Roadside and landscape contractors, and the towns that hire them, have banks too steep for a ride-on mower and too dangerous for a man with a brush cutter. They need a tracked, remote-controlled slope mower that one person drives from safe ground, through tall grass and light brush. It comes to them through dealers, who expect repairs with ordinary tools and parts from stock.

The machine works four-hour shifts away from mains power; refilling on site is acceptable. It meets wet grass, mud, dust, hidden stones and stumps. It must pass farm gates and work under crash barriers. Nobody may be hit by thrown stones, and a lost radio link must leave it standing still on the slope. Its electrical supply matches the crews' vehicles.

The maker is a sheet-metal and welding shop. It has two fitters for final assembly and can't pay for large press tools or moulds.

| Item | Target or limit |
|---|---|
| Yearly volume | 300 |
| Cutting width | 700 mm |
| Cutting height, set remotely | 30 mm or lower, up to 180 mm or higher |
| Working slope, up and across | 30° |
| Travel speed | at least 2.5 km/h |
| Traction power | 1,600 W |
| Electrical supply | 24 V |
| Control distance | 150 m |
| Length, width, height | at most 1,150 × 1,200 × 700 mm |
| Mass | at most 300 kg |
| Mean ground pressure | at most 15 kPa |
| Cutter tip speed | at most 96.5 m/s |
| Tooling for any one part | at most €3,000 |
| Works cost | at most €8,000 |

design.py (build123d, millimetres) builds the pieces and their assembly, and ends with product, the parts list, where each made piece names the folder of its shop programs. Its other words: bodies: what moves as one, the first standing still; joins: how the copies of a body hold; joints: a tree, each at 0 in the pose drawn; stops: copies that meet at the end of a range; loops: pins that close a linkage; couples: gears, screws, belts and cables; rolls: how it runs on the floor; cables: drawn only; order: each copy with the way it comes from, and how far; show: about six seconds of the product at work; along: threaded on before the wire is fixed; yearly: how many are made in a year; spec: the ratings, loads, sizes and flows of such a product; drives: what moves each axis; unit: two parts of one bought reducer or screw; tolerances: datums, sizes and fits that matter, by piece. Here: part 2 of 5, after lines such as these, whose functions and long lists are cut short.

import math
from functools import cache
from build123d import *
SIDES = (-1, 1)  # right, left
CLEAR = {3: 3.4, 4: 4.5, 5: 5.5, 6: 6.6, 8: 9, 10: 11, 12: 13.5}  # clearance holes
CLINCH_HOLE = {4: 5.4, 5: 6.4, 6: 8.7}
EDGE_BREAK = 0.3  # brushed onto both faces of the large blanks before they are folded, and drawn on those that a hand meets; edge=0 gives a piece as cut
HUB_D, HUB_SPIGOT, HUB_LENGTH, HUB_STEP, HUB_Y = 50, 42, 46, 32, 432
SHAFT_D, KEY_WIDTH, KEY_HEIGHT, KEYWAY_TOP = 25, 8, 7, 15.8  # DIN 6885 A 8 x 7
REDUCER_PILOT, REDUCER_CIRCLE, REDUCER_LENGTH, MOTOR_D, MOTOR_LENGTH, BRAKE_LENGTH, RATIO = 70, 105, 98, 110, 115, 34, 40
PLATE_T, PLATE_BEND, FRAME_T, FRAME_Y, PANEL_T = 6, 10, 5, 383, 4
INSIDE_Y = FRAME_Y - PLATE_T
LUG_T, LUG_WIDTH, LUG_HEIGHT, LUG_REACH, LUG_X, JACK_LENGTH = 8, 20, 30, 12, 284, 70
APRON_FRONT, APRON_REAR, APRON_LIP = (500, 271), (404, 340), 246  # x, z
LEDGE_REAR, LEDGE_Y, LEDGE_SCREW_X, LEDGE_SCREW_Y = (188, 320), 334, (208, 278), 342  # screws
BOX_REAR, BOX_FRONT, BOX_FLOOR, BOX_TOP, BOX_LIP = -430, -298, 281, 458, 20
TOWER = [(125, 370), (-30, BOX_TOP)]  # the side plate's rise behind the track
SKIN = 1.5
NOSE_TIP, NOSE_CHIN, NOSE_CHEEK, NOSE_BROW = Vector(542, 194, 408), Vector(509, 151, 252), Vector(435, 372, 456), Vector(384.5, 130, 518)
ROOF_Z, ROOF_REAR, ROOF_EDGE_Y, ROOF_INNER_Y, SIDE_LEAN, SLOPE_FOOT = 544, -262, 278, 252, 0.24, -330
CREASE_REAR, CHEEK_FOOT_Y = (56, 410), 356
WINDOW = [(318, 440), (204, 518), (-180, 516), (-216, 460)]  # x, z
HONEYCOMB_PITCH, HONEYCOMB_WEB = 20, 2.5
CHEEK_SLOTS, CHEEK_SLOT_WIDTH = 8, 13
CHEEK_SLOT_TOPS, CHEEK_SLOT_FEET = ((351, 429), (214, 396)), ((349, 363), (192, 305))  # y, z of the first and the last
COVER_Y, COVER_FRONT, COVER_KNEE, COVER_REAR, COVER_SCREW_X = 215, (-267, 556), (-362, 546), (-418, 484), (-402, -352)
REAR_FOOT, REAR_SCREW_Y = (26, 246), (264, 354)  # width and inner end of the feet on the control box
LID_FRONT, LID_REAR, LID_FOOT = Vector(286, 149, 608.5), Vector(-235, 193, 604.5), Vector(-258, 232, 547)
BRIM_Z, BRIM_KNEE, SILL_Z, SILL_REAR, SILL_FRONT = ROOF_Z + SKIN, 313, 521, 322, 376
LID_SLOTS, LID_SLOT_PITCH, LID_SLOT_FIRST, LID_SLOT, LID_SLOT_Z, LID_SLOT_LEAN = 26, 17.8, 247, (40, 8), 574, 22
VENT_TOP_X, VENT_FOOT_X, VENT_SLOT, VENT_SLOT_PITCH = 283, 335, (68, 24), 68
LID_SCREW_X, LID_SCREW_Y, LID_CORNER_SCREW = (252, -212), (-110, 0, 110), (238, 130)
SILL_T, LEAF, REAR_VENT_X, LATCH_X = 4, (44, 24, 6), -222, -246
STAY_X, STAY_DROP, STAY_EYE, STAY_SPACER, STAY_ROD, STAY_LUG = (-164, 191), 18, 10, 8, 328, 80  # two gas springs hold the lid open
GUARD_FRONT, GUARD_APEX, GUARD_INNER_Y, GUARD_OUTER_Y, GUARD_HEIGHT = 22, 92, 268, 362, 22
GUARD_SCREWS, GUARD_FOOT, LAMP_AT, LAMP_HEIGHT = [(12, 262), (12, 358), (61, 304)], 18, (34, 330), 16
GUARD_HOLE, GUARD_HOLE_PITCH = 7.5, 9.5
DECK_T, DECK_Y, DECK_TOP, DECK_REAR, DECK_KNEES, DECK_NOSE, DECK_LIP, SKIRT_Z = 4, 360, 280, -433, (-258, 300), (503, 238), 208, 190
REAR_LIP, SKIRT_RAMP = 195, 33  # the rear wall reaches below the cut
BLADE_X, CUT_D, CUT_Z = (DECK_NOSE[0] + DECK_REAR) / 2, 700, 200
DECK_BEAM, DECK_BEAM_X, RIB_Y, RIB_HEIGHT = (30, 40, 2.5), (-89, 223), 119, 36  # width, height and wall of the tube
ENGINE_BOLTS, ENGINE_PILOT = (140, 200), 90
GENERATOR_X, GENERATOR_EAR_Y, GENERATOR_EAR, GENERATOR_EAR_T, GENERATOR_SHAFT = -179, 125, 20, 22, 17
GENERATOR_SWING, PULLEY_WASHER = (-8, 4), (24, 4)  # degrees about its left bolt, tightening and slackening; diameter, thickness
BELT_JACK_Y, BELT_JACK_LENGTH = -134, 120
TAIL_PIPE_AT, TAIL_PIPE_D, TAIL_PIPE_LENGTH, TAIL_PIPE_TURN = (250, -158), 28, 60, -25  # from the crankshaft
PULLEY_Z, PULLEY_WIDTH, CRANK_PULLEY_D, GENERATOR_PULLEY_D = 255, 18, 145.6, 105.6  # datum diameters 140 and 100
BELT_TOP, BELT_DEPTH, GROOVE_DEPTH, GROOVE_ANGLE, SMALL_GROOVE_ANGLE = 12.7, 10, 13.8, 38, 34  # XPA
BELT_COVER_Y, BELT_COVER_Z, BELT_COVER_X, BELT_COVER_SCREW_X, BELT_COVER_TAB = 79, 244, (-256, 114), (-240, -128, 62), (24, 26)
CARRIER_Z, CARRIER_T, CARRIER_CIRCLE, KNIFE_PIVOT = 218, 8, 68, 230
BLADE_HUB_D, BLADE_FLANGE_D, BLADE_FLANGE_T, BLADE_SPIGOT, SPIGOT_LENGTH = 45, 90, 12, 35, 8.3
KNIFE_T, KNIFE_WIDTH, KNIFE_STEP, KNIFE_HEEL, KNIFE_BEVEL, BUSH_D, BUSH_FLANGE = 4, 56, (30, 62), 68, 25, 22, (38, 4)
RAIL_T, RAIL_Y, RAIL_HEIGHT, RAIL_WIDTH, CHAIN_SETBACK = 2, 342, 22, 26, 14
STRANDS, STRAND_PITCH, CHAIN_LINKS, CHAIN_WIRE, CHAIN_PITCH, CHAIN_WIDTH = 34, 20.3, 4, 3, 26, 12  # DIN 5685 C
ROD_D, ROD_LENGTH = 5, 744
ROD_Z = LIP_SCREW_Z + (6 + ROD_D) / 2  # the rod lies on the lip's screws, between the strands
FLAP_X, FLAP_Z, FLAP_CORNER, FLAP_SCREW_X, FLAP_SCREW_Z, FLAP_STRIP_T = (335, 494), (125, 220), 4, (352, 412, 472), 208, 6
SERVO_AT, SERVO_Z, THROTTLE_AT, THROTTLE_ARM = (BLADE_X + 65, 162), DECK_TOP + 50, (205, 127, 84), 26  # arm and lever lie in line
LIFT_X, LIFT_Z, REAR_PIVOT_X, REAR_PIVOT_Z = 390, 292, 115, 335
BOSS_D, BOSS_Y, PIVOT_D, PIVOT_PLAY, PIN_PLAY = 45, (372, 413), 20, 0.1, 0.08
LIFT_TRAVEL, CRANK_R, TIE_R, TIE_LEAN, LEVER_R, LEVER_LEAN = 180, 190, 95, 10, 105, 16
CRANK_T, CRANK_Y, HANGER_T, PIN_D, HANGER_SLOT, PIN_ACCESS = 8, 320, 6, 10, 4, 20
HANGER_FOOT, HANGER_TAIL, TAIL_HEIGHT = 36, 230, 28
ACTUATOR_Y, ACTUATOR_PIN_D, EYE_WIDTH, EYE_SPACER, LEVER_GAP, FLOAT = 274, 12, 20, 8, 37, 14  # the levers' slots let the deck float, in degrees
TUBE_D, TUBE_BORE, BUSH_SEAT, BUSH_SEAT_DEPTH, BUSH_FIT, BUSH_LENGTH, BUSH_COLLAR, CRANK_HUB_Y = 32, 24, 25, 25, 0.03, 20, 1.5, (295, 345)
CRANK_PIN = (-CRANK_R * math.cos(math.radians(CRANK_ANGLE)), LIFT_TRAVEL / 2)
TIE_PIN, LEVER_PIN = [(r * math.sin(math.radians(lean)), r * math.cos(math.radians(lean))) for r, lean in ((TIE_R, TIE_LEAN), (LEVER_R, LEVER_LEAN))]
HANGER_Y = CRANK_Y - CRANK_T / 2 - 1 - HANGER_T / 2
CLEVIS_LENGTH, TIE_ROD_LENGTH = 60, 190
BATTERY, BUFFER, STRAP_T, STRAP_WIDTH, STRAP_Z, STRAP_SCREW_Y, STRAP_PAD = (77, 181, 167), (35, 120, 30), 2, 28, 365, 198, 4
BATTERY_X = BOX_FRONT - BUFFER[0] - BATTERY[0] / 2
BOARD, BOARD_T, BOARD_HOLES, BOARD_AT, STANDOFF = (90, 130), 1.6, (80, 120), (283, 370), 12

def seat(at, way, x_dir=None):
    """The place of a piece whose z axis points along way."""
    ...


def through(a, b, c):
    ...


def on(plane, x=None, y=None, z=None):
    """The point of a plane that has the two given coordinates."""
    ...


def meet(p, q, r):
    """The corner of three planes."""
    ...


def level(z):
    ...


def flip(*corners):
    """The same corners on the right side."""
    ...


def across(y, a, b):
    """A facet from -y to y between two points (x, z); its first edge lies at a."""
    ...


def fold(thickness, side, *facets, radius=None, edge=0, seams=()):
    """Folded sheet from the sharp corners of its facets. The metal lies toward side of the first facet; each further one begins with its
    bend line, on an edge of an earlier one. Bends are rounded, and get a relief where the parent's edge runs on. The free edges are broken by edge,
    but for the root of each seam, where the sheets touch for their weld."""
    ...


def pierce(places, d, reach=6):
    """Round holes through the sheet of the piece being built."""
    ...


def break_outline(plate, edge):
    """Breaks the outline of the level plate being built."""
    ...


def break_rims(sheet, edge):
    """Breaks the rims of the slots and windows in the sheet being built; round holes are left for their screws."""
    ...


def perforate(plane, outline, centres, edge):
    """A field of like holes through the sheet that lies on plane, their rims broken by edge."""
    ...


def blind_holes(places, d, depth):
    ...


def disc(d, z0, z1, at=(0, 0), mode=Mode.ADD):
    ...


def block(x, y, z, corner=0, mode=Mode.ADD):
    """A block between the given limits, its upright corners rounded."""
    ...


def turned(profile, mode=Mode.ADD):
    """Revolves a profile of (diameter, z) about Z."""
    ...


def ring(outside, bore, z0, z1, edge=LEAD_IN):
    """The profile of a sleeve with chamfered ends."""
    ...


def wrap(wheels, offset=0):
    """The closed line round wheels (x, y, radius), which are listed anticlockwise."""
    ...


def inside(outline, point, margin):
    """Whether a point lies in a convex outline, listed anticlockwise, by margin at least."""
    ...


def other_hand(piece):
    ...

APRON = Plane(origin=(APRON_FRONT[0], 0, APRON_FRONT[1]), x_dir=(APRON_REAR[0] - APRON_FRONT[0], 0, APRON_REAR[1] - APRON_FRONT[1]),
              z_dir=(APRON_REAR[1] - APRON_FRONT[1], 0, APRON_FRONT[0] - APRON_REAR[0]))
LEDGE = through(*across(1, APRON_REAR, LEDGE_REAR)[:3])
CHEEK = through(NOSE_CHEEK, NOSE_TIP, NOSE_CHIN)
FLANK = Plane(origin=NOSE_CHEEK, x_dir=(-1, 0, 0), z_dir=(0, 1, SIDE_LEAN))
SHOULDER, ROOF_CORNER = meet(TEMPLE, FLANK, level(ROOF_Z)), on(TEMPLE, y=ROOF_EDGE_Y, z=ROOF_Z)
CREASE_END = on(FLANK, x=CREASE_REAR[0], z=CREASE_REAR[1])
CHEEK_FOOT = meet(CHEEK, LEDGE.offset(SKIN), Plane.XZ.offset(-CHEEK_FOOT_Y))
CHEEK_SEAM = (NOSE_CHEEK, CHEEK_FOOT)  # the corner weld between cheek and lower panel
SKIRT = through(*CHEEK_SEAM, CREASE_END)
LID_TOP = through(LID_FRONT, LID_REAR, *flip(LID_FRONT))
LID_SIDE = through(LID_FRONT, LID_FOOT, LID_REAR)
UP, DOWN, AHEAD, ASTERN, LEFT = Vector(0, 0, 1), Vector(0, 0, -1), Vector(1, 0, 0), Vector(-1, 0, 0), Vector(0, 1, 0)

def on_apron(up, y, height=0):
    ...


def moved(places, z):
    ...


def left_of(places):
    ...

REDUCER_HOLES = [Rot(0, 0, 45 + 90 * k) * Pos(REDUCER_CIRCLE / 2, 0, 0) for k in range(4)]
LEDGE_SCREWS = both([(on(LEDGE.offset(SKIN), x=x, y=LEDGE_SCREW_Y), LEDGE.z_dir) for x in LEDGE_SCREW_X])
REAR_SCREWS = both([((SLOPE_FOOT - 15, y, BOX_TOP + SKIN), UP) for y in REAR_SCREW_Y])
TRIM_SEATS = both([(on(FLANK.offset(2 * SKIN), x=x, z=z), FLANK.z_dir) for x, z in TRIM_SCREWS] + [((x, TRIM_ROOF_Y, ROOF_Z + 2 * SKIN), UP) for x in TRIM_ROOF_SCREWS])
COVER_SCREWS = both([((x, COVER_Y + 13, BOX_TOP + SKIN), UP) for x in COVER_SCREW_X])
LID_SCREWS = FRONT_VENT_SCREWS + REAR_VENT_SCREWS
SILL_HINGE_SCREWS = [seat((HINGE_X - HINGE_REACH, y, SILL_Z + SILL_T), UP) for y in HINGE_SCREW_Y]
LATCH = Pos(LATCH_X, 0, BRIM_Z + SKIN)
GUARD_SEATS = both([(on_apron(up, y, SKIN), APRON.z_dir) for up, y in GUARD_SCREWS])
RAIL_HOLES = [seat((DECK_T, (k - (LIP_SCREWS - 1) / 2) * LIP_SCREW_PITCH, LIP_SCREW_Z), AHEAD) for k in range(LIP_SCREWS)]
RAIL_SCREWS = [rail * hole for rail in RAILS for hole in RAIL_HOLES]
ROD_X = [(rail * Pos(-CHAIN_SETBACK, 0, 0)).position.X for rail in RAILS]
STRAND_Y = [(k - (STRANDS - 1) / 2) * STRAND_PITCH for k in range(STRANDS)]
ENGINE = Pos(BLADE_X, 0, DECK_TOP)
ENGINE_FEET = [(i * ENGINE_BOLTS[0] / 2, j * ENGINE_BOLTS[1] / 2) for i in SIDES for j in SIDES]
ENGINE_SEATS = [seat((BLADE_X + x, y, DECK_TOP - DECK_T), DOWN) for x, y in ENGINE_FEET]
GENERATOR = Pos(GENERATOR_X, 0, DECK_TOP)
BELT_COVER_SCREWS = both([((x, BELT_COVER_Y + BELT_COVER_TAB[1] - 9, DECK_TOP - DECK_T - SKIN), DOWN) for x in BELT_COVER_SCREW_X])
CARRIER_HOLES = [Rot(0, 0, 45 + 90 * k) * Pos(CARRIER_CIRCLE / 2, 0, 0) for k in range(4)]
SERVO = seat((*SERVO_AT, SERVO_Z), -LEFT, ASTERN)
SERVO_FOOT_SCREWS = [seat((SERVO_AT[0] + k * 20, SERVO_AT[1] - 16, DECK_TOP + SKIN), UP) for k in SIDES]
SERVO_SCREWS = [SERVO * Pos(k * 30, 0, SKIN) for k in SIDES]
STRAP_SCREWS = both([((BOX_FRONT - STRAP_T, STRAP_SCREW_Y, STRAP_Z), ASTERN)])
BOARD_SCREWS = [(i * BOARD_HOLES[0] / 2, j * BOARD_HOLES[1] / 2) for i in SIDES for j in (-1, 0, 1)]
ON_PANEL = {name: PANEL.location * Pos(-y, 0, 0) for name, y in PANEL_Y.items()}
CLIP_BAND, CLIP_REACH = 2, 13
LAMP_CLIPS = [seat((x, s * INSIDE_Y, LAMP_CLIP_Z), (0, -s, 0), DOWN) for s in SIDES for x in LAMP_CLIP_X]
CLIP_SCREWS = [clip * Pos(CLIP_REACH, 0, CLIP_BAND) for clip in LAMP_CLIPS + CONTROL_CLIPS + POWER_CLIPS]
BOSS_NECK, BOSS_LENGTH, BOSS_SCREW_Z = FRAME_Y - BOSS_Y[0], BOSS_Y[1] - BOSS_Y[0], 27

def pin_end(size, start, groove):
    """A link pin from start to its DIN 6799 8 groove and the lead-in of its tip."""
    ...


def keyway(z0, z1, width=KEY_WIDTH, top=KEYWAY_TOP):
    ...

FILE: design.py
def make_nose_front(edge=EDGE_BREAK):
    lip = Plane.YZ.offset(APRON_FRONT[0] + 1)
    cheek = [NOSE_TIP, NOSE_CHIN, meet(CHEEK, lip, level(NOSE_CHIN.Z)), meet(CHEEK, lip, APRON.offset(1.5)), meet(CHEEK, APRON.offset(1.5), Plane.XZ.offset(4 - CHEEK_FOOT_Y)),
             CHEEK_FOOT, NOSE_CHEEK]
    flat = lambda row, k: CHEEK.to_local_coords(on(CHEEK, y=row[0][0] + (row[1][0] - row[0][0]) * k / (CHEEK_SLOTS - 1),
            z=row[0][1] + (row[1][1] - row[0][1]) * k / (CHEEK_SLOTS - 1)))
    with BuildPart() as nose:
        add(fold(SKIN, AHEAD, [NOSE_TIP, NOSE_CHIN, *flip(NOSE_CHIN, NOSE_TIP)], cheek, flip(*cheek), edge=edge, seams=[CHEEK_SEAM, flip(*CHEEK_SEAM)]))
        with BuildSketch(CHEEK):
            for k in range(CHEEK_SLOTS):
                top, foot = flat(CHEEK_SLOT_TOPS, k), flat(CHEEK_SLOT_FEET, k)
                with Locations(((top.X + foot.X) / 2, (top.Y + foot.Y) / 2)):
                    RectangleRounded((top - foot).length, CHEEK_SLOT_WIDTH, 3, rotation=math.degrees(math.atan2((top - foot).Y, (top - foot).X)))
        slots = extrude(amount=2 * SKIN, both=True, mode=Mode.SUBTRACT)
        mirror(slots, Plane.XZ, mode=Mode.SUBTRACT)
        break_rims(nose, edge)
    return nose.part


@cache
def make_left_lower_panel(edge=EDGE_BREAK):
    ledge = LEDGE.offset(SKIN)
    front, rear = (meet(SKIRT, ledge, Plane.YZ.offset(x)) for x in (APRON_REAR[0] - 10, LEDGE_REAR[0] + 4))
    panel = [CHEEK_FOOT, rear, on(SKIRT, x=TOWER[0][0] + 2, z=TOWER[0][1] + 2.5), CREASE_END, NOSE_CHEEK]
    with BuildPart() as piece:
        add(fold(SKIN, (0, 1, 0), panel, [front, rear, on(ledge, x=rear.X, y=LEDGE_Y), on(ledge, x=front.X, y=LEDGE_Y)], edge=edge, seams=[CHEEK_SEAM]))
        pierce(left_of(LEDGE_SCREWS), CLEAR[6])
    return piece.part


def make_right_lower_panel(edge=EDGE_BREAK):
    return other_hand(make_left_lower_panel(edge))


@cache
def make_left_mesh_panel(edge=EDGE_BREAK):
    flank = lambda x, z: on(FLANK, x=x, z=z)
    flat = lambda x, z: tuple(FLANK.to_local_coords(flank(x, z)))[:2]
    rear, foot = flank(ROOF_REAR, ROOF_Z), BOX_TOP + 2
    side = [SHOULDER, rear, flank(SLOPE_FOOT + 1.5, foot), flank(TOWER[1][0] + 1, foot), CREASE_END, NOSE_CHEEK]
    roof = [SHOULDER, rear, (ROOF_REAR, ROOF_INNER_Y, ROOF_Z), (ROOF_CORNER.X - 14, ROOF_INNER_Y, ROOF_Z), (ROOF_CORNER.X - 14, ROOF_EDGE_Y - 8, ROOF_Z), ROOF_CORNER]
    fields = [[flat(*p) for p in field[::-1]] for field in ([(WINDOW[0][0] + 14, 442), WINDOW[1], (TOWER[1][0] - 8, 518), (TOWER[1][0] - 8, foot + 2), CREASE_REAR],
            [(60, 518), WINDOW[2], WINDOW[3], (60, foot)])]
    top = flat(*WINDOW[1])
    cells = [(top[0] + HONEYCOMB_PITCH * (i + j % 2 / 2), top[1] - 9 - HONEYCOMB_PITCH * 0.866 * j) for j in range(7) for i in range(-8, 23)]
    with BuildPart() as panel:
        add(fold(SKIN, FLANK.z_dir, side, roof, edge=edge))
        with BuildSketch(mode=Mode.PRIVATE) as cell:
            RegularPolygon((HONEYCOMB_PITCH - HONEYCOMB_WEB) / 2, 6, major_radius=False, rotation=30)
        perforate(FLANK, cell.sketch, [c for c in cells if any(inside(field, (c[0], c[1] - 4), 7.5) for field in fields)], edge)
        pierce(left_of(TRIM_SEATS), CLINCH_HOLE[5])
        # A straight key reaches the hood's screws through these, which the shoulder panel covers
        pierce([Pos(screw.position + LEDGE.z_dir * (ROOF_Z - screw.position.Z) / LEDGE.z_dir.Z) for screw in left_of(LEDGE_SCREWS)], 11)
    return panel.part


def make_right_mesh_panel(edge=EDGE_BREAK):
    return other_hand(make_left_mesh_panel(edge))


@cache
def make_left_shoulder_panel(edge=EDGE_BREAK):
    face, roof_z = FLANK.offset(SKIN), ROOF_Z + SKIN
    flank = lambda x, z: on(face, x=x, z=z)
    front, rear, foot = flank(SHOULDER.X - 2, roof_z), flank(ROOF_REAR, roof_z), BOX_TOP + 3
    side = [front, rear, flank(SLOPE_FOOT + 2, foot), flank(WINDOW[3][0], foot), flank(*WINDOW[2]), flank(*WINDOW[1]), flank(WINDOW[0][0] - 3, 443),
            flank(NOSE_CHEEK.X - 3, NOSE_CHEEK.Z + 1)]
    with BuildPart() as panel:
        add(fold(SKIN, FLANK.z_dir, side, [front, rear, (ROOF_REAR, ROOF_EDGE_Y, roof_z), (SHOULDER.X - 2, ROOF_EDGE_Y, roof_z)], radius=2 * SKIN, edge=edge))
        pierce(left_of(TRIM_SEATS), CLEAR[5])
    return panel.part


def make_right_shoulder_panel(edge=EDGE_BREAK):
    return other_hand(make_left_shoulder_panel(edge))


def make_rear_panel(edge=EDGE_BREAK):
    # Closes the hood behind, and stands on the control box on two feet
    top, foot = on(FLANK, x=ROOF_REAR, z=ROOF_Z), on(FLANK, x=SLOPE_FOOT, z=BOX_TOP) - Vector(0, 0.6, 0)
    heel = Vector(SLOPE_FOOT, REAR_FOOT[1], BOX_TOP)
    sole = [heel, foot, foot + ASTERN * REAR_FOOT[0], heel + ASTERN * REAR_FOOT[0]]
    with BuildPart() as panel:
        add(fold(SKIN, UP, [foot, *flip(foot, top), top], sole, flip(*sole), across(ROOF_INNER_Y - 3, (ROOF_REAR, ROOF_Z), (ROOF_REAR + 32, ROOF_Z)), edge=edge))
        pierce(REAR_SCREWS, CLEAR[6])
        pierce([LATCH], CLINCH_HOLE[5])
    return panel.part


def make_box_cover(edge=EDGE_BREAK):
    # The red console on the control box; its sloping back is the switch panel
    rear_x = COVER_REAR[0]
    wall = [Vector(x, COVER_Y, z) for x, z in (COVER_FRONT, COVER_KNEE, COVER_REAR, (rear_x, BOX_TOP), (SLOPE_FOOT - 4, BOX_TOP), (COVER_FRONT[0], ROOF_Z - 1))]
    foot = [wall[3], wall[4], Vector(SLOPE_FOOT - 8, COVER_Y + 24, BOX_TOP), Vector(rear_x + 5, COVER_Y + 24, BOX_TOP)]
    knee = [Vector(x, COVER_Y - 0.5, z) for x, z in (COVER_KNEE, COVER_REAR)]
    with BuildPart() as cover:
        add(fold(SKIN, UP, across(COVER_Y, COVER_FRONT, COVER_KNEE), wall, flip(*wall), foot, flip(*foot), [*flip(knee[0]), *knee, *flip(knee[1])],
                 across(COVER_Y - 0.5, COVER_REAR, (rear_x, BOX_TOP + 0.5)), edge=edge))
        pierce(COVER_SCREWS, CLEAR[5])
        pierce([ON_PANEL["stop"]], 22.3)
        pierce([ON_PANEL["lamp"], ON_PANEL["overvoltage"]], 16.3)
        with Locations(ON_PANEL["gauge"]):
            Box(45.4, 26.4, 6, mode=Mode.SUBTRACT)
    return cover.part


def make_lid(edge=EDGE_BREAK):
    """The raised top with its two slotted sides."""
    foot = [(LID_FOOT.X, BRIM_Z), (ROOF_REAR + 36, BRIM_Z), (ROOF_REAR + 44, BRIM_Z - 4), (BRIM_KNEE - 11, BRIM_Z - 4), (SILL_REAR - 4, SILL_Z + SILL_T),
            (VENT_FOOT_X + 4, SILL_Z + SILL_T), (VENT_FOOT_X, 541)]
    side = [LID_FRONT, LID_REAR, *(on(LID_SIDE, x=x, z=z) for x, z in foot)]
    along = on(LID_SIDE, x=0, z=LID_SLOT_Z) - on(LID_SIDE, x=1, z=LID_SLOT_Z)
    with BuildPart() as lid:
        add(fold(SKIN, UP, [LID_FRONT, LID_REAR, *flip(LID_REAR, LID_FRONT)], side, flip(*side), edge=edge))
        with BuildSketch(Plane(origin=on(LID_SIDE, x=LID_SLOT_FIRST, z=LID_SLOT_Z), x_dir=along, z_dir=LID_SIDE.z_dir)):
            with Locations(*[(k * LID_SLOT_PITCH, 0) for k in range(LID_SLOTS)]):
                SlotOverall(*LID_SLOT, rotation=90 - LID_SLOT_LEAN)
        slots = extrude(amount=2 * SKIN, both=True, mode=Mode.SUBTRACT)
        mirror(slots, Plane.XZ, mode=Mode.SUBTRACT)
        pierce(LID_SCREWS, CLEAR[4])
        break_rims(lid, edge)
    return lid.part


def make_left_lid_brim(edge=EDGE_BREAK):
    """Lies on the hood's roof beside the lid; its front tip dips with the nose."""
    root = lambda x, z: on(LID_SIDE.offset(SKIN), x=x, z=z)
    knee = [Vector(BRIM_KNEE, ROOF_EDGE_Y - 3, BRIM_Z), root(BRIM_KNEE, BRIM_Z)]
    tip = root(VENT_FOOT_X + 13, BRIM_Z - 15)
    with BuildPart() as brim:
        add(fold(SKIN, UP, [*knee, root(LID_FOOT.X, BRIM_Z), (LID_FOOT.X, ROOF_EDGE_Y - 3, BRIM_Z)], [*knee, tip, tip + LEFT * 3], edge=edge))
    return brim.part


def make_right_lid_brim(edge=EDGE_BREAK):
    return other_hand(make_left_lid_brim(edge))


def make_lid_sill(edge=EDGE_BREAK):
    rear = on(LID_SIDE, x=SILL_REAR, z=SILL_Z) + Vector(0, 4, 0)
    half = [(SILL_FRONT, NOSE_BROW.Y + 6), (VENT_FOOT_X + 10, rear.Y), (SILL_REAR, rear.Y)]
    with BuildPart() as sill:
        with BuildSketch(level(SILL_Z)):
            Polygon(*half, *[(x, -y) for x, y in half[::-1]], align=None)
        extrude(amount=SILL_T)
        break_outline(sill, edge)
        pierce(SILL_HINGE_SCREWS, CLEAR[5])
    return sill.part


def lid_end(top_x, foot, half_width, flange_x, edge, wing=None):
    """A red end plate with three slots, hung under the lid's top by a flange. It has two wings, or a foot for the latch screw."""
    top = on(LID_TOP, x=top_x, y=half_width)
    tail = on(LID_TOP, x=flange_x, y=half_width - 6)
    face = through(top, foot, *flip(top))
    toe = Vector(LID_FOOT.X, foot.Y - 2, foot.Z)
    wings = [[top, foot, wing], flip(top, foot, wing)] if wing else [[foot, *flip(foot, toe), toe]]
    with BuildPart() as plate:
        add(fold(SKIN, (flange_x - top_x, 0, 0), [top, foot, *flip(foot, top)], [top, *flip(top, tail), tail], *wings, edge=edge))
        with BuildSketch(Plane(origin=Vector((top.X + foot.X) / 2, 0, (top.Z + foot.Z) / 2), x_dir=(0, 1, 0), z_dir=face.z_dir)):
            with GridLocations(VENT_SLOT_PITCH, 0, 3, 1):
                SlotOverall(VENT_SLOT[0] if wing else VENT_SLOT[0] / 2, VENT_SLOT[1], rotation=90)
        extrude(amount=2 * SKIN, both=True, mode=Mode.SUBTRACT)
        pierce(LID_SCREWS, CLINCH_HOLE[4])
        pierce([LATCH], CLEAR[6])
        break_rims(plate, edge)
    return plate.part


def make_front_vent(edge=EDGE_BREAK):
    return lid_end(VENT_TOP_X, Vector(VENT_FOOT_X, 126, SILL_Z + SILL_T + 1.5), LID_FRONT.Y - 2, LID_CORNER_SCREW[0] - 12, edge,
                   on(LID_SIDE, x=VENT_FOOT_X - 2, z=538) - Vector(0, 1.5, 0))


def make_rear_vent(edge=EDGE_BREAK):
    return lid_end(REAR_VENT_X, Vector(REAR_VENT_X, LID_FOOT.Y - 7, BRIM_Z + SKIN), LID_REAR.Y - 4, LID_SCREW_X[1] + 12, edge)


@cache
def make_left_lamp_guard():
    corner = lambda up, y, height=GUARD_HEIGHT: on_apron(up, y, height)
    plan = [(GUARD_FRONT, GUARD_INNER_Y), (GUARD_FRONT, GUARD_OUTER_Y), (GUARD_APEX, GUARD_OUTER_Y)]
    wall = lambda a, b, foot: [corner(*a), corner(*b), corner(*b, foot), corner(*a, foot)]
    short = lambda a, b: [tuple(Vector(p) + (Vector(q) - Vector(p)).normalized() * 0.6)[:2] for p, q in ((a, b), (b, a))]
    front = wall(*short(*plan[:2]), 0)
    foot = [front[3], front[2], *(corner(up, y, 0) for up, y in ((GUARD_FRONT - 4, GUARD_OUTER_Y + 4), (4, GUARD_OUTER_Y + 4), (4, GUARD_INNER_Y - 16),
            (GUARD_FRONT - 4, GUARD_INNER_Y - 16)))]
    slant = wall(*short(plan[2], plan[0]), 0)
    along = (slant[2] - slant[3]).normalized()
    out = along.cross(APRON.z_dir) * GUARD_FOOT
    tab = [slant[3] + along * 32, slant[3] + along * 72]
    cells = [(GUARD_FRONT + 9.5 + GUARD_HOLE_PITCH * 0.866 * i, GUARD_OUTER_Y - 9.5 - GUARD_HOLE_PITCH * (j + i % 2 / 2)) for i in range(8) for j in range(9)]
    with BuildPart() as guard:
        add(fold(SKIN, APRON.z_dir, [corner(*p) for p in plan], front, wall(*short(*plan[1:]), 0.5), slant, foot, [*tab, tab[1] + out, tab[0] + out]))
        pierce([seat(corner(*c), APRON.z_dir) for c in cells if inside(plan[::-1], c, 8.5)], GUARD_HOLE, 2 * SKIN)
        pierce([seat(corner(GUARD_FRONT, LAMP_AT[1] + 7.5 * k, GUARD_HEIGHT / 2), APRON.x_dir) for k in range(-5, 4)], 5, 2 * SKIN)
        pierce(left_of(GUARD_SEATS), CLEAR[4])
    return guard.part


def make_right_lamp_guard():
    return other_hand(make_left_lamp_guard())


# ---------------------------------------------------------------- deck
DECK_LINE = [(DECK_REAR, REAR_LIP), (DECK_REAR, DECK_NOSE[1]), *((x, DECK_TOP) for x in DECK_KNEES), DECK_NOSE, (DECK_NOSE[0], DECK_LIP)]
FLAP_HOLES = [(x, FLAP_SCREW_Z) for x in FLAP_SCREW_X]


def make_deck_top(edge=EDGE_BREAK):
    wall, tail, top, slope, lip = zip(DECK_LINE, DECK_LINE[1:])
    swing, pivot = 2 * GENERATOR_EAR_Y, (GENERATOR_X, GENERATOR_EAR_Y)
    with BuildPart() as deck:
        add(fold(DECK_T, DOWN, *(across(DECK_Y, *facet) for facet in (top, tail[::-1], wall[::-1], slope, lip)), edge=edge))
        pierce([ENGINE], ENGINE_PILOT + 0.4)
        pierce(ENGINE_SEATS, CLEAR[10])
        pierce([GENERATOR], 64)
        pierce([Pos(*pivot, DECK_TOP)], CLEAR[10])
        with BuildSketch(level(DECK_TOP)):  # the generator swings about its left bolt to tension the belt
            SlotArc(Edge.make_circle(swing, Plane((*pivot, 0)), *(270 + turn for turn in GENERATOR_SWING)), CLEAR[10])
        extrude(amount=-DECK_T, mode=Mode.SUBTRACT)
        pierce(RAIL_SCREWS, CLEAR[6])
        pierce(BELT_COVER_SCREWS, CLINCH_HOLE[6])
        pierce(SERVO_FOOT_SCREWS + CLIP_SCREWS[len(LAMP_CLIPS):], 4)
    return deck.part


DECK_BEAM_LENGTH, DECK_BEAM_CORNER = 2 * HANGER_Y - HANGER_T, 2 * DECK_BEAM[2]
DECK_BEAM_HOLE, DECK_BEAM_HOLE_AT = 10, (LUG_REACH - DECK_BEAM[1] / 2, -BELT_JACK_Y)


def make_deck_beam():
    # Two carry the engine from hanger to hanger. The belt's tension screw passes the hole of the rear one; it vents both for welding
    width, height, wall = DECK_BEAM
    with BuildPart() as beam:
        with BuildSketch():
            RectangleRounded(width, height, DECK_BEAM_CORNER)
            RectangleRounded(width - 2 * wall, height - 2 * wall, DECK_BEAM_CORNER - wall, mode=Mode.SUBTRACT)
        extrude(amount=DECK_BEAM_LENGTH / 2, both=True)
        pierce([seat((0, *DECK_BEAM_HOLE_AT), AHEAD)], DECK_BEAM_HOLE, width)
    return beam.part


def make_deck_rib():
    # Joins the beams beside the engine's feet
    with BuildPart() as rib:
        with BuildSketch():
            Rectangle(DECK_BEAM_X[1] - DECK_BEAM_X[0] - DECK_BEAM[0], RIB_HEIGHT, align=(Align.CENTER, Align.MIN))
        extrude(amount=HANGER_T)
    return rib.part


def make_deck_side(edge=EDGE_BREAK):
    """Its lower edge is the deck's skid."""
    with BuildPart() as side:
        with BuildSketch() as outline:
            Polygon((DECK_REAR, SKIRT_Z), (DECK_NOSE[0] - SKIRT_RAMP, SKIRT_Z), *DECK_LINE[:0:-1], align=None)
            fillet(outline.vertices(), 2 * DECK_T)
            with Locations(*FLAP_HOLES):
                Circle(CLEAR[6] / 2, mode=Mode.SUBTRACT)
            with Locations(*[(x, ROD_Z) for x in ROD_X]):
                Circle(CLEAR[ROD_D] / 2, mode=Mode.SUBTRACT)
        extrude(amount=PANEL_T)
        break_outline(side, edge)
    return side.part


def flap_plate(z0, x1, holes, d, thickness):
    with BuildPart() as plate:
        with BuildSketch():
            with Locations((FLAP_X[0], z0)):
                RectangleRounded(x1 - FLAP_X[0], FLAP_Z[1] - z0, FLAP_CORNER, align=Align.MIN)
            with Locations(*holes):
                Circle(d / 2, mode=Mode.SUBTRACT)
        extrude(amount=thickness)
    return plate.part


def make_corner_flap():
    """Rubber; closes the gap ahead of the side plate and folds on the ground when the deck is low."""
    return flap_plate(FLAP_Z[0], FLAP_X[1], FLAP_HOLES, CLEAR[6], PANEL_T)


def make_flap_strip():
    return flap_plate(2 * FLAP_SCREW_Z - FLAP_Z[1], FLAP_SCREW_X[-1] + 12, FLAP_HOLES, 6, FLAP_STRIP_T)


def make_curtain_rail(edge=EDGE_BREAK):
    """An angle, screwed behind the deck's lip. Each strand's top link passes a slot in its foot and hangs on the rod, wholly above the cut; the free links
    reach 81, and the knives pass 100 away."""
    corner = (0, DECK_LIP)
    with BuildPart() as rail:
        add(fold(RAIL_T, UP, across(RAIL_Y, corner, (-RAIL_WIDTH, DECK_LIP)), across(RAIL_Y, corner, (0, DECK_LIP + RAIL_HEIGHT)), edge=edge))
        with BuildSketch(level(DECK_LIP)):
            with Locations(*[(-CHAIN_SETBACK, y) for y in STRAND_Y]):
                Rectangle(CHAIN_WIDTH + 2, CHAIN_WIRE + 2)
        extrude(amount=RAIL_T, mode=Mode.SUBTRACT)
        pierce(moved(RAIL_HOLES, -DECK_T), CLINCH_HOLE[6], RAIL_T)
        break_rims(rail, edge)
    return rail.part


def make_belt_cover():
    # A box under the deck that keeps clippings off the belt
    top = DECK_TOP - DECK_T - SKIN
    x0, x1 = BELT_COVER_X
    wall = [Vector(x, BELT_COVER_Y, z) for x, z in ((x0 + 0.5, BELT_COVER_Z), (x1 - 0.5, BELT_COVER_Z), (x1 - 0.5, top + SKIN), (x0 + 0.5, top + SKIN))]
    tabs = [[Vector(x + i * BELT_COVER_TAB[0] / 2, BELT_COVER_Y + j * BELT_COVER_TAB[1], top + SKIN) for i, j in ((-1, 0), (1, 0), (1, 1), (-1, 1))] for x in BELT_COVER_SCREW_X]
    with BuildPart() as cover:
        add(fold(SKIN, DOWN, across(BELT_COVER_Y, (x0, BELT_COVER_Z), (x1, BELT_COVER_Z)), wall, flip(*wall), *tabs, *(flip(*tab) for tab in tabs),
                 *(across(BELT_COVER_Y - 0.5, (x, BELT_COVER_Z), (x, top + 1)) for x in BELT_COVER_X)))
        pierce([Pos(BLADE_X, 0, BELT_COVER_Z)], BLADE_HUB_D + 5)
        pierce(BELT_COVER_SCREWS, CLEAR[6])
    return cover.part


def pulley_profile(d, bore, angle):
    # One SPA/XPA groove, ISO 4183
    middle, slope = PULLEY_WIDTH / 2, math.tan(math.radians(angle / 2))
    groove = [(d, middle - BELT_TOP / 2), (d - 2 * GROOVE_DEPTH, middle - BELT_TOP / 2 + GROOVE_DEPTH * slope),
              (d - 2 * GROOVE_DEPTH, middle + BELT_TOP / 2 - GROOVE_DEPTH * slope), (d, middle + BELT_TOP / 2)]
    plain = ring(d, bore, 0, PULLEY_WIDTH)
    return plain[:3] + groove + plain[3:]


SMALL_KEY, SMALL_KEYWAY_TOP = 5, 10.8  # DIN 6885 A 5 x 5


def make_crank_pulley():
    with BuildPart() as pulley:
        turned(pulley_profile(CRANK_PULLEY_D, SHAFT_D, GROOVE_ANGLE))
        keyway(0, PULLEY_WIDTH)
    return pulley.part


def make_generator_pulley():
    with BuildPart() as pulley:
        turned(pulley_profile(GENERATOR_PULLEY_D, GENERATOR_SHAFT, SMALL_GROOVE_ANGLE))
        keyway(0, PULLEY_WIDTH, SMALL_KEY, SMALL_KEYWAY_TOP)
    return pulley.part


BLADE_HUB_LENGTH = PULLEY_Z - CARRIER_Z - CARRIER_T

def blade_hub_profile():
    # z = 0 is the face that the carrier is bolted to; the spigot stands through it
    low, top = -SPIGOT_LENGTH, BLADE_HUB_LENGTH
    return [(SHAFT_D + 1, low), (BLADE_SPIGOT - 1, low), (BLADE_SPIGOT, low + 0.5), (BLADE_SPIGOT, 0), (BLADE_FLANGE_D - 1, 0), (BLADE_FLANGE_D, 0.5),
            (BLADE_FLANGE_D, BLADE_FLANGE_T - 0.5), (BLADE_FLANGE_D - 1, BLADE_FLANGE_T),
            (BLADE_HUB_D + 4, BLADE_FLANGE_T), (BLADE_HUB_D, BLADE_FLANGE_T + 2), (BLADE_HUB_D, top - 0.5), (BLADE_HUB_D - 1, top), (SHAFT_D + 1, top), (SHAFT_D, top - 0.5),
            (SHAFT_D, low + 0.5)]


def make_blade_hub():
    with BuildPart() as hub:
        turned(blade_hub_profile())
        keyway(-SPIGOT_LENGTH, BLADE_HUB_LENGTH)
        pierce(CARRIER_HOLES, 10, BLADE_FLANGE_T)
    return hub.part


def make_blade_carrier(edge=EDGE_BREAK):
    with BuildPart() as carrier:
        with BuildSketch():
            add(Face(wrap([(-KNIFE_PIVOT, 0, 30), (0, -6, 50), (KNIFE_PIVOT, 0, 30), (0, 6, 50)])))
            Circle(BLADE_SPIGOT / 2 + 0.15, mode=Mode.SUBTRACT)
        extrude(amount=CARRIER_T)
        break_outline(carrier, edge)
        pierce(CARRIER_HOLES, CLEAR[10], CARRIER_T)
        pierce([Pos(s * KNIFE_PIVOT, 0, 0) for s in SIDES], 12, CARRIER_T)
    return carrier.part


KNIFE_ROOT_Z, KNIFE_EDGE_Z = -KNIFE_T - 0.5, CUT_Z - CARRIER_Z
KNIFE_TIP = math.sqrt((CUT_D / 2) ** 2 - (KNIFE_WIDTH / 2) ** 2) - KNIFE_PIVOT


def make_knife():
    # Swings on its bush under the carrier, and steps down to the cut. The leading edge is ground
    y, root, edge = KNIFE_WIDTH / 2, (KNIFE_STEP[0], KNIFE_ROOT_Z), (KNIFE_STEP[1], KNIFE_EDGE_Z)
    heel = [(root[0], -y, root[1]), (root[0], y, root[1]), *((x, v, root[1]) for x, v in ((-y / 2, y), (-y, y / 2), (-y, -y / 2), (-y / 2, -y)))]
    rise = KNIFE_T / math.tan(math.radians(KNIFE_BEVEL))
    with BuildPart() as knife:
        add(fold(KNIFE_T, UP, heel, across(y, root, edge), across(y, edge, (KNIFE_TIP, KNIFE_EDGE_Z)), radius=2.5 * KNIFE_T))
        pierce([Pos()], BUSH_D + 0.4)
        with BuildSketch(Plane.YZ.offset(KNIFE_HEEL)):
            Polygon((-y, KNIFE_EDGE_Z), (rise - y, KNIFE_EDGE_Z + KNIFE_T), (-y, KNIFE_EDGE_Z + KNIFE_T), align=None)
        extrude(amount=KNIFE_TIP, mode=Mode.SUBTRACT)
    return knife.part


KNIFE_BUSH_LENGTH = KNIFE_T + 1 + BUSH_FLANGE[1]


def knife_bush_profile():
    d, t = BUSH_FLANGE
    return [(13.5, 0), (d - 2, 0), (d, 1), (d, t), (BUSH_D, t), (BUSH_D, KNIFE_BUSH_LENGTH - 0.4), (BUSH_D - 0.8, KNIFE_BUSH_LENGTH), (12.5, KNIFE_BUSH_LENGTH), (12.5, 0.5)]


def make_knife_bush():
    with BuildPart() as bush:
        turned(knife_bush_profile())
    return bush.part


def make_servo_bracket():
    x, y = SERVO_AT
    edge = [(x - 40, y, DECK_TOP), (x + 40, y, DECK_TOP)]
    with BuildPart() as bracket:
        add(fold(SKIN, UP, [*edge, (x + 40, y - 26, DECK_TOP), (x - 40, y - 26, DECK_TOP)], [*edge, (x + 40, y, SERVO_Z + 18), (x - 40, y, SERVO_Z + 18)]))
        pierce(SERVO_FOOT_SCREWS, CLEAR[4])
        pierce(SERVO_SCREWS, CLEAR[5])
        with BuildSketch(Plane(SERVO)):
            with Locations((0, -14)):
                SlotCenterToCenter(28, 14, rotation=90)
        extrude(amount=SKIN, mode=Mode.SUBTRACT)
    return bracket.part


# ---------------------------------------------------------------- lift
def make_bell_crank():
    """One arm carries the deck, the other takes the tie rod."""
    with BuildPart() as crank:
        with BuildSketch():
            for eye_at, root, tip in ((CRANK_PIN, 25, 15), (TIE_PIN, 12, 13)):
                add(Face(wrap([(0, 0, root), (*eye_at, tip)])))
            Circle(TUBE_D / 2 + 0.15, mode=Mode.SUBTRACT)
            with Locations(CRANK_PIN, TIE_PIN):
                Circle(PIN_D / 2, mode=Mode.SUBTRACT)
        extrude(amount=CRANK_T)
    return crank.part


def make_actuator_lever():
    """The deck's weight keeps the slot's front end on the actuator's pin. A hump lifts the deck off it, and neither actuator can pull against the other."""
    slot = Edge.make_circle(LEVER_R, Plane.XY, 90 - LEVER_LEAN, 90 - LEVER_LEAN + FLOAT)
    with BuildPart() as lever:
        with BuildSketch():
            add(Face(wrap([(0, 0, 24), *((end.X, end.Y, 15) for end in (slot @ 0, slot @ 1))])))
            Circle(TUBE_D / 2 + 0.15, mode=Mode.SUBTRACT)
            SlotArc(slot, ACTUATOR_PIN_D + 0.2, mode=Mode.SUBTRACT)
        extrude(amount=HANGER_T)
    return lever.part


def bushed_tube(length):
    with BuildPart() as tube:
        disc(TUBE_D, -length / 2, length / 2)
        disc(TUBE_BORE, -length / 2, length / 2, mode=Mode.SUBTRACT)
        blind_holes([Rot(turn, 0, 0) * Pos(0, 0, length / 2) for turn in (0, 180)], BUSH_SEAT, BUSH_SEAT_DEPTH)
    return tube.part


LIFT_TUBE_LENGTH, CRANK_HUB_LENGTH = 2 * (BOSS_Y[0] - BUSH_COLLAR - 0.5), CRANK_HUB_Y[1] - CRANK_HUB_Y[0]


def make_lift_tube():
    return bushed_tube(LIFT_TUBE_LENGTH)


def make_crank_hub():
    return bushed_tube(CRANK_HUB_LENGTH)


PIVOT_PIN_Y, PIVOT_GROOVE, PULLER_THREAD, PULLER_HOLE = (BOSS_Y[0] - 24, BOSS_Y[1] - 6), (17, 9), 12, 18


def make_pivot_pin():
    """The set screw stands in its groove; an M8 screw in its end draws it out."""
    d, length = PIVOT_D - PIVOT_PLAY, PIVOT_PIN_Y[1] - PIVOT_PIN_Y[0]
    near, far = (BOSS_Y[0] - PIVOT_PIN_Y[0] + BOSS_SCREW_Z + k * PIVOT_GROOVE[1] / 2 for k in SIDES)
    with BuildPart() as pin:
        turned([(0, 0), (d - 2, 0), (d, 1), (d, near), (PIVOT_GROOVE[0], near), (PIVOT_GROOVE[0], far), (d, far), (d, length - 0.5), (d - 1, length), (8, length),
                (8, length - PULLER_THREAD), (6.8, length - PULLER_THREAD), (6.8, length - PULLER_HOLE), (0, length - PULLER_HOLE - 2)])
    return pin.part


def hanger(pivot_z, heel, heel_height, tail=0, slot=0):
    """Stands on the deck and closes the end of a beam."""
    height = pivot_z + CRANK_PIN[1] - DECK_TOP
    with BuildPart() as plate:
        with BuildSketch():
            add(Face(wrap([(0, 0, 15), (-heel, heel_height - height, 8), (-heel, -height, 8), (0, -height, HANGER_FOOT)])))
            if tail:
                Polygon((0, -height), (0, TAIL_HEIGHT - height), (TAIL_HEIGHT - tail, TAIL_HEIGHT - height), (-tail, HANGER_T - height), (-tail, -height), align=None)
            with Locations((0, -height)):
                Rectangle(2 * HANGER_TAIL, 2 * HANGER_FOOT, align=(Align.CENTER, Align.MAX), mode=Mode.SUBTRACT)
            if slot:
                SlotCenterToCenter(slot, PIN_D + 0.2, mode=Mode.SUBTRACT)
            else:
                Circle(PIN_D / 2, mode=Mode.SUBTRACT)
        extrude(amount=HANGER_T)
    return plate.part


def make_front_hanger():
    """Its tail runs back along the deck, and keeps it from rocking with the engine's shake."""
    return hanger(LIFT_Z, 2 * HANGER_FOOT, TAIL_HEIGHT / 2, tail=HANGER_TAIL)


def make_rear_hanger():
    """Its slot takes up the welding errors of frame and deck."""
    return hanger(REAR_PIVOT_Z, REAR_PIVOT_X + CRANK_PIN[0] - DECK_BEAM_X[0] + DECK_BEAM[0] / 2 - 3, DECK_BEAM[1], slot=HANGER_SLOT)


PIN_GRIP = {"Hanger pin": CRANK_T + 1 + HANGER_T, "Clevis pin": 20, "Actuator pin": LEVER_GAP + 2 * HANGER_T, "Stay pin": PANEL_T + STAY_SPACER + STAY_EYE}


def link_pin_profile(name, d):
    return [(0, -3), (d + 4, -3), (d + 5, -2.5), (d + 5, 0), *pin_end(d, 0, PIN_GRIP[name] + 0.4)]


def link_pin(name, d=PIN_D):
    with BuildPart() as pin:
        turned(link_pin_profile(name, d))
    return pin.part


def make_hanger_pin():
    return link_pin("Hanger pin")


def make_clevis_pin():
    return link_pin("Clevis pin")


def make_actuator_pin():
    return link_pin("Actuator pin", ACTUATOR_PIN_D)


def make_stay_pin():
    return link_pin("Stay pin")


# ---------------------------------------------------------------- control box
def make_battery_strap():
    """Holds both batteries against their buffers through a rubber pad, well below the poles, and draws straight out of the door."""
    back, end = BATTERY_X - BATTERY[0] / 2 - STRAP_PAD, BATTERY[1] + 1.5
    band = lambda a, b: [Vector(*at, STRAP_Z + k * STRAP_WIDTH / 2) for at, k in ((a, -1), (a, 1), (b, 1), (b, -1))]
    leg, foot = band((back, end), (BOX_FRONT, end)), band((BOX_FRONT, end), (BOX_FRONT, STRAP_SCREW_Y + 10))
    with BuildPart() as strap:
        add(fold(STRAP_T, ASTERN, band((back, -end), (back, end)), leg, flip(*leg), foot, flip(*foot)))
        pierce(STRAP_SCREWS, CLEAR[6])
    return strap.part


def make_control_board():
    with BuildPart() as board:
        with BuildSketch():
            Rectangle(*BOARD)
            with Locations(*BOARD_SCREWS):
                Circle(3.2 / 2, mode=Mode.SUBTRACT)
        extrude(amount=BOARD_T)
    return board.part


# ---------------------------------------------------------------- standard parts
HEX = {4: (7, 2.8, 3.2, 5), 5: (8, 3.5, 4.7, 6.2), 6: (10, 4, 5.2, 7), 8: (13, 5.3, 6.8, 9.3), 10: (16, 6.4, 8.4, 11.4), 12: (18, 7.5, 10.8, 14.4), 9.525: (14.3, 6, 0, 0)}  # across flats, head, nut, lock nut


def hexagon(flats, z0, z1):
    with BuildSketch(level(z0), mode=Mode.PRIVATE) as outline:
        RegularPolygon(flats / 2, 6, major_radius=False)
    extrude(outline.sketch, z1 - z0)


def socket(flats, top, depth):
    with BuildSketch(level(top), mode=Mode.PRIVATE) as outline:
        RegularPolygon(flats / 2, 6, major_radius=False)
    extrude(outline.sketch, -depth, mode=Mode.SUBTRACT)


def shank(d, length):
    return [(0, -length), (d - 1.2, -length), (d, 0.6 - length), (d, 0)]


def hex_bolt(d, length):
    with BuildPart() as bolt:
        turned([*shank(d, length), (0, 0)])
        hexagon(HEX[d][0], 0, HEX[d][1])
    return bolt.part


def cap_screw(d, length):
    head, key = {10: (16, 8), 12: (18, 10)}[d]
    with BuildPart() as screw:
        turned([*shank(d, length), (head, 0), (head, 0.9 * d), (head - 0.18 * d, d), (0, d)])
        socket(key, d, 0.55 * d)
    return screw.part


def button_screw(d, length):
    head, height, key = {3: (5.7, 1.65, 2), 4: (7.6, 2.2, 2.5), 5: (9.5, 2.75, 3), 6: (10.5, 3.3, 4)}[d]
    with BuildPart() as screw:
        turned([*shank(d, length), (head, 0), (head, 0.15 * height), (0.9 * head, 0.4 * height), (0.72 * head, 0.75 * height), (1.2 * key, height), (0, height)])
        socket(key, height, 0.6 * height)
    return screw.part


def set_screw(d, length):
    with BuildPart() as screw:
        turned([*shank(d, length), (0, 0)])
        socket(d / 2, 0, 3)
    return screw.part


def nut(d, lock=False):
    flats, _, height, collar = HEX[d]
    with BuildPart() as piece:
        hexagon(flats, 0, height)
        if lock:
            turned([(0, height), (0.94 * flats, height), (0.8 * flats, collar), (0, collar)])
        disc(d, 0, collar, mode=Mode.SUBTRACT)
    return piece.part


def thin_nut(d):
    with BuildPart() as piece:
        hexagon(HEX[d][0], 0, d / 2)
        disc(d, 0, d / 2, mode=Mode.SUBTRACT)
    return piece.part


def make_latch_screw():
    """DIN 464 M5 x 8."""
    with BuildPart() as screw:
        turned([*shank(5, 8), (10, 0), (10, 7.5), (19, 7.5), (20, 8), (20, 11), (19, 11.5), (0, 11.5)])
    return screw.part


def cable_clip(d):
    """DIN 3016, rubber lined."""
    with BuildPart() as clip:
        block((0, CLIP_REACH + 6), (-6, 6), (0, CLIP_BAND))
        with Locations(Pos(0, 0, d / 2 + CLIP_BAND) * Rot(90, 0, 0)):
            Cylinder(d / 2 + CLIP_BAND, 12)
            Cylinder(d / 2, 12, mode=Mode.SUBTRACT)
        pierce([Pos(CLIP_REACH, 0, 0)], CLEAR[4])
    return clip.part


def tube(outside, bore, z0, z1):
    with BuildPart() as piece:
        disc(outside, z0, z1)
        disc(bore, z0, z1, mode=Mode.SUBTRACT)
    return piece.part


def clinch_nut(d):
    body, height = {4: (7.9, 2), 5: (8.7, 2), 6: (11, 4)}[d]
    with BuildPart() as piece:
        turned([(d, -0.9), (CLINCH_HOLE[d], -0.9), (CLINCH_HOLE[d], 0), (body, 0), (body, height), (d, height)])
    return piece.part


def make_e_clip():
    with BuildPart() as clip:
        add(tube(16, 8, 0, 1))
        block((0, 9), (-3.4, 3.4), (0, 1), mode=Mode.SUBTRACT)
    return clip.part


def key(width, height, length):
    """DIN 6885 A; it lies along z, its floor on x = 0."""
    with BuildPart() as piece:
        with BuildSketch(Plane.YZ):
            SlotOverall(length, width, rotation=90)
        extrude(amount=height)
    return piece.part


def make_pivot_bush():
    with BuildPart() as bush:
        turned([(PIVOT_D, BUSH_COLLAR), (30, BUSH_COLLAR), (30, 0), (BUSH_SEAT + BUSH_FIT, 0), (BUSH_SEAT + BUSH_FIT, 0.5 - BUSH_LENGTH), (BUSH_SEAT - 1, -BUSH_LENGTH),
                (PIVOT_D, -BUSH_LENGTH)])
    return bush.part


def make_clevis():
    """DIN 71752 G 10 x 40: its pin lies along y through the origin, its thread along z."""
    with BuildPart() as clevis:
        block((-10, 10), (-10, 10), (-12, 48))
        disc(18, 48, CLEVIS_LENGTH)
        block((-10, 10), (-5, 5), (-12, 40), mode=Mode.SUBTRACT)
        disc(10, 40, CLEVIS_LENGTH, mode=Mode.SUBTRACT)
        pierce([Rot(90, 0, 0)], PIN_D, 10)
    return clevis.part


def threaded_rod(d, length):
    with BuildPart() as rod:
        disc(d, -length, 0)
    return rod.part


def make_chain_strand():
    path = Plane.XZ * wrap([(0, s * (CHAIN_PITCH - CHAIN_WIDTH + 2 * CHAIN_WIRE) / 2, (CHAIN_WIDTH - CHAIN_WIRE) / 2) for s in SIDES])
    with BuildPart() as link:
        with BuildSketch(Plane(path @ 0, z_dir=path % 0)):
            Circle(CHAIN_WIRE / 2)
        sweep(path=path)
    with BuildPart() as strand:
        for k in range(CHAIN_LINKS):
            add(Pos(0, 0, ROD_D / 2 - CHAIN_PITCH / 2 - k * (CHAIN_PITCH + 0.4)) * Rot(0, 0, 90 * k) * link.part)
    return strand.part


def make_belt():
    line = wrap([(GENERATOR_X, 0, GENERATOR_PULLEY_D / 2), (BLADE_X, 0, CRANK_PULLEY_D / 2)])
    foot = BELT_TOP / 2 - BELT_DEPTH * math.tan(math.radians(GROOVE_ANGLE / 2))
    with BuildPart() as belt:
        with BuildSketch(Plane(line @ 0, x_dir=UP.cross(line % 0), z_dir=line % 0)):
            Polygon((0, -BELT_TOP / 2), (BELT_DEPTH, -foot), (BELT_DEPTH, foot), (0, BELT_TOP / 2), align=None)
        sweep(path=line)
    return belt.part


# ---------------------------------------------------------------- bought units
# Gearmotor: z points outward, from the flange's face.
SHAFT_SHOULDER, SHAFT_END = HUB_Y - INSIDE_Y, HUB_Y - INSIDE_Y + HUB_LENGTH - 2
MOTOR_TAIL = -REDUCER_LENGTH - MOTOR_LENGTH
SPROCKET_KEY = Pos(KEYWAY_TOP - KEY_HEIGHT - 0.3, 0, SHAFT_SHOULDER + 22)


def make_reducer():
    with BuildPart() as housing:
        turned([(30.1, SHAFT_SHOULDER - 4), (REDUCER_PILOT - 8, SHAFT_SHOULDER - 4), (REDUCER_PILOT - 2, SHAFT_SHOULDER - 10), (REDUCER_PILOT, 8), (REDUCER_PILOT, 0), (126, 0),
                (126, -16), (104, -16), (104, 12 - REDUCER_LENGTH),
                (MOTOR_D + 4, 12 - REDUCER_LENGTH), (MOTOR_D + 4, -REDUCER_LENGTH), (16, -REDUCER_LENGTH), (16, -80), (84, -80), (84, -20), (30.1, -20)])
        blind_holes(REDUCER_HOLES, 10, 16)
    return housing.part


def make_reducer_shaft():
    with BuildPart() as shaft:
        turned([(0, -50), (80, -50), (80, -20.1), (30, -20.1), (30, SHAFT_SHOULDER), (SHAFT_D - 0.02, SHAFT_SHOULDER), (SHAFT_D - 0.02, SHAFT_END - 1), (SHAFT_D - 2, SHAFT_END),
                (0, SHAFT_END)])
        blind_holes([Pos(0, 0, SHAFT_END)], 10, 26)
        disc(15.05, -50, -38, mode=Mode.SUBTRACT)
        add(SPROCKET_KEY * key(KEY_WIDTH, KEY_HEIGHT, 36), mode=Mode.SUBTRACT)
    return shaft.part


def make_motor_stator():
    with BuildPart() as stator:
        turned([(15.05, -REDUCER_LENGTH), (MOTOR_D, -REDUCER_LENGTH), (MOTOR_D, MOTOR_TAIL + 4), (MOTOR_D - 8, MOTOR_TAIL), (15.05, MOTOR_TAIL), (15.05, MOTOR_TAIL + 12),
                (61, MOTOR_TAIL + 12),
                (61, -REDUCER_LENGTH - 12), (15.05, -REDUCER_LENGTH - 12)])
        block((-MOTOR_D / 2 - 16, -MOTOR_D / 2 + 6), (-16, 16), (MOTOR_TAIL + 10, MOTOR_TAIL + 50), 3)  # terminal box
    return stator.part


def make_motor_rotor():
    with BuildPart() as rotor:
        disc(15, MOTOR_TAIL - BRAKE_LENGTH + 8, -40)
        disc(60, MOTOR_TAIL + 12.1, -REDUCER_LENGTH - 12.1)
    return rotor.part


def make_motor_brake():
    with BuildPart() as brake:
        turned([(16, MOTOR_TAIL), (86, MOTOR_TAIL), (86, MOTOR_TAIL - BRAKE_LENGTH + 4), (78, MOTOR_TAIL - BRAKE_LENGTH), (0, MOTOR_TAIL - BRAKE_LENGTH),
                (0, MOTOR_TAIL - BRAKE_LENGTH + 6), (16, MOTOR_TAIL - BRAKE_LENGTH + 6)])
    return brake.part


# Engine: the origin lies on the crankshaft, in the mounting face.
CRANK_SHOULDER, CRANK_END = PULLEY_Z + PULLEY_WIDTH - DECK_TOP, CARRIER_Z + 3 - DECK_TOP
CRANK_KEY = Pos(KEYWAY_TOP - KEY_HEIGHT - 0.3, 0, (CRANK_SHOULDER + CRANK_END) / 2)


def make_engine_block():
    with BuildPart() as engine:
        turned([(0, -DECK_T), (ENGINE_PILOT, -DECK_T), (ENGINE_PILOT, 0), (170, 0), (216, 26), (216, 58), (226, 58), (226, 68), (210, 68), (200, 165), (120, 175), (0, 175)])
        for x, y in ENGINE_FEET:
            add(Solid.extrude(Face(wrap([(x / 2, y / 2, 24), (x, y, 14)])), UP * 28))
        block((80, 245), (-42, 42), (62, 148))
        with Locations(*[(114 + 10 * k, 0, 105) for k in range(13)]):  # cooling fins of barrel and head
            Box(4, 124, 118)
        block((236, 252), (-56, 56), (50, 160), 4)
        block((252, 278), (-44, 44), (62, 150), 10)
        block((180, 230), (-100, 104), (92, 128))  # exhaust and inlet ports
        block((-155, -90), (-12, 12), (156, 168))  # lug for the shroud
        block((-10, 10), (-180, -100), (62, 82))
        disc(24, 62, 226, (0, -180))  # oil filler and dipstick
        blind_holes([seat((x, y, 0), DOWN) for x, y in ENGINE_FEET], 10, 24)
        disc(30.1, -DECK_T, 175, mode=Mode.SUBTRACT)
    return engine.part


def make_crankshaft():
    with BuildPart() as shaft:
        turned([(0, CRANK_END), (SHAFT_D - 2, CRANK_END), (SHAFT_D - 0.02, CRANK_END + 1), (SHAFT_D - 0.02, CRANK_SHOULDER), (35, CRANK_SHOULDER), (35, -DECK_T - 0.1),
                (30, -DECK_T - 0.1), (30, 175.1), (60, 175.1),
                (60, 184), (210, 184), (210, 220), (0, 236)])
        blind_holes([seat((0, 0, CRANK_END), DOWN)], 9.525, 36)
        add(CRANK_KEY * key(KEY_WIDTH, KEY_HEIGHT, 45), mode=Mode.SUBTRACT)
    return shaft.part


def make_engine_shroud():
    with BuildPart() as shroud:
        for z, r, nose in ((168, 160, 62), (225, 160, 62), (262, 138, 30)):
            with BuildSketch(level(z)):
                add(Face(wrap([(0, 0, r), (140, 0, nose)])))
        loft(ruled=True)
        turned([(0, 262), (220, 262), (196, 292), (120, 300), (0, 300)])
        disc(290, 168, 240, mode=Mode.SUBTRACT)
        disc(186, 240, 284, mode=Mode.SUBTRACT)
        with BuildSketch(level(284)):  # air intake
            with PolarLocations(66, 18):
                SlotOverall(48, 9)
        extrude(amount=20, mode=Mode.SUBTRACT)
    return shroud.part


def make_flywheel_brake():
    """Stands on the shroud's lug. Drawn released: its coil holds the shoe 0.5 off the flywheel's rim."""
    with BuildPart() as brake:
        block((-140, -95), (-24, 24), (168, 214), 3)
        disc(211, 160, 220, mode=Mode.SUBTRACT)
    return brake.part


def make_fuel_tank():
    """On the engine's left, away from the generator and the muffler."""
    with BuildPart() as tank:
        block((-97, 110), (112, 222), (105, 235), 24)
        fillet(tank.faces().filter_by(Axis.Z).edges(), 10)
        add(Pos(0, 0, 168) * Solid.extrude(Face(wrap([(0, 0, 160), (140, 0, 62)])), UP * 100), mode=Mode.SUBTRACT)
        disc(54, 235, 258, (-50, 183))
    return tank.part


def make_muffler():
    with BuildPart() as muffler:
        add(seat((100, -148, 108), AHEAD) * Solid.make_cylinder(50, 160))
        fillet(muffler.edges().filter_by(GeomType.CIRCLE), 10)
        with Locations(Pos(*TAIL_PIPE_AT, 108) * Rot(0, 0, TAIL_PIPE_TURN) * Rot(0, 90, 0)):  # blows level above the deck, out through the right cheek's slots
            disc(TAIL_PIPE_D, 0, TAIL_PIPE_LENGTH)
            disc(TAIL_PIPE_D - 3, 5, TAIL_PIPE_LENGTH, mode=Mode.SUBTRACT)
        block((180, 230), (-100, 0), (92, 128), mode=Mode.SUBTRACT)
    return muffler.part


def make_air_cleaner():
    with BuildPart() as cleaner:
        block((178, 232), (104, 150), (84, 136), 6)  # carburettor
        block((118, 240), (150, 210), (90, 215), 18)
        blind_holes([seat(THROTTLE_AT, DOWN)], 8.05, 12)
    return cleaner.part


def make_starter_motor():
    with BuildPart() as starter:
        disc(66, 60, 168, (-84, -125))
        block((-120, -48), (-160, -90), (150, 168), 20)
    return starter.part


GENERATOR_KEY = Pos(SMALL_KEYWAY_TOP - SMALL_KEY - 0.3, 0, PULLEY_Z + PULLEY_WIDTH / 2 + 0.5 - DECK_TOP)


def make_generator_stator():
    with BuildPart() as stator:
        block((-GENERATOR_EAR, GENERATOR_EAR), (-GENERATOR_EAR_Y - GENERATOR_EAR, GENERATOR_EAR_Y + GENERATOR_EAR), (0, GENERATOR_EAR_T), 5)
        turned([(0, 0), (130, 0), (130, 112), (120, 116), (116, 140), (0, 146)])
        block((-18, 18), (-80, -58), (70, 104), 4)  # rectifier and plus terminal
        block((-18, 18), (58, 80), (70, 104), 4)  # regulator, field plug and minus terminal
        disc(22.1, 0, 120, mode=Mode.SUBTRACT)
        disc(91, 25, 100, mode=Mode.SUBTRACT)
        with BuildSketch(level(132)):
            with PolarLocations(38, 12):
                SlotOverall(26, 6)
        extrude(amount=20, mode=Mode.SUBTRACT)
        pierce([Pos(0, s * GENERATOR_EAR_Y, 0) for s in SIDES], CLEAR[10], GENERATOR_EAR_T)
    return stator.part


def make_generator_rotor():
    end = PULLEY_Z + 0.5 - DECK_TOP
    with BuildPart() as rotor:
        turned([(0, end), (GENERATOR_SHAFT - 1, end), (GENERATOR_SHAFT - 0.02, end + 0.5), (GENERATOR_SHAFT - 0.02, CRANK_SHOULDER), (22, CRANK_SHOULDER), (22, 25.1), (90, 25.1),
                (90, 99.9), (22, 99.9), (22, 118), (0, 118)])
        blind_holes([seat((0, 0, end), DOWN)], 6, 18)
        add(GENERATOR_KEY * key(SMALL_KEY, SMALL_KEY, 14), mode=Mode.SUBTRACT)
    return rotor.part


# Lift actuator: z runs from the rear eye to the rod's eye, both along y; the motor lies toward x.
ACTUATOR_TUBE = 192


def eye(radius=13, width=EYE_WIDTH, bore=ACTUATOR_PIN_D):
    with Locations(Rot(90, 0, 0)):
        Cylinder(radius, width)
        with Locations(Pos(0, 0, -width / 2)):
            add(Solid.revolve(Face(Wire.make_polygon([(d / 2, 0, z) for d, z in ((0, 0), (bore + 2, 0), (bore, 1), (bore, width - 1), (bore + 2, width), (0, width))])), 360, Axis.Z),
                mode=Mode.SUBTRACT)
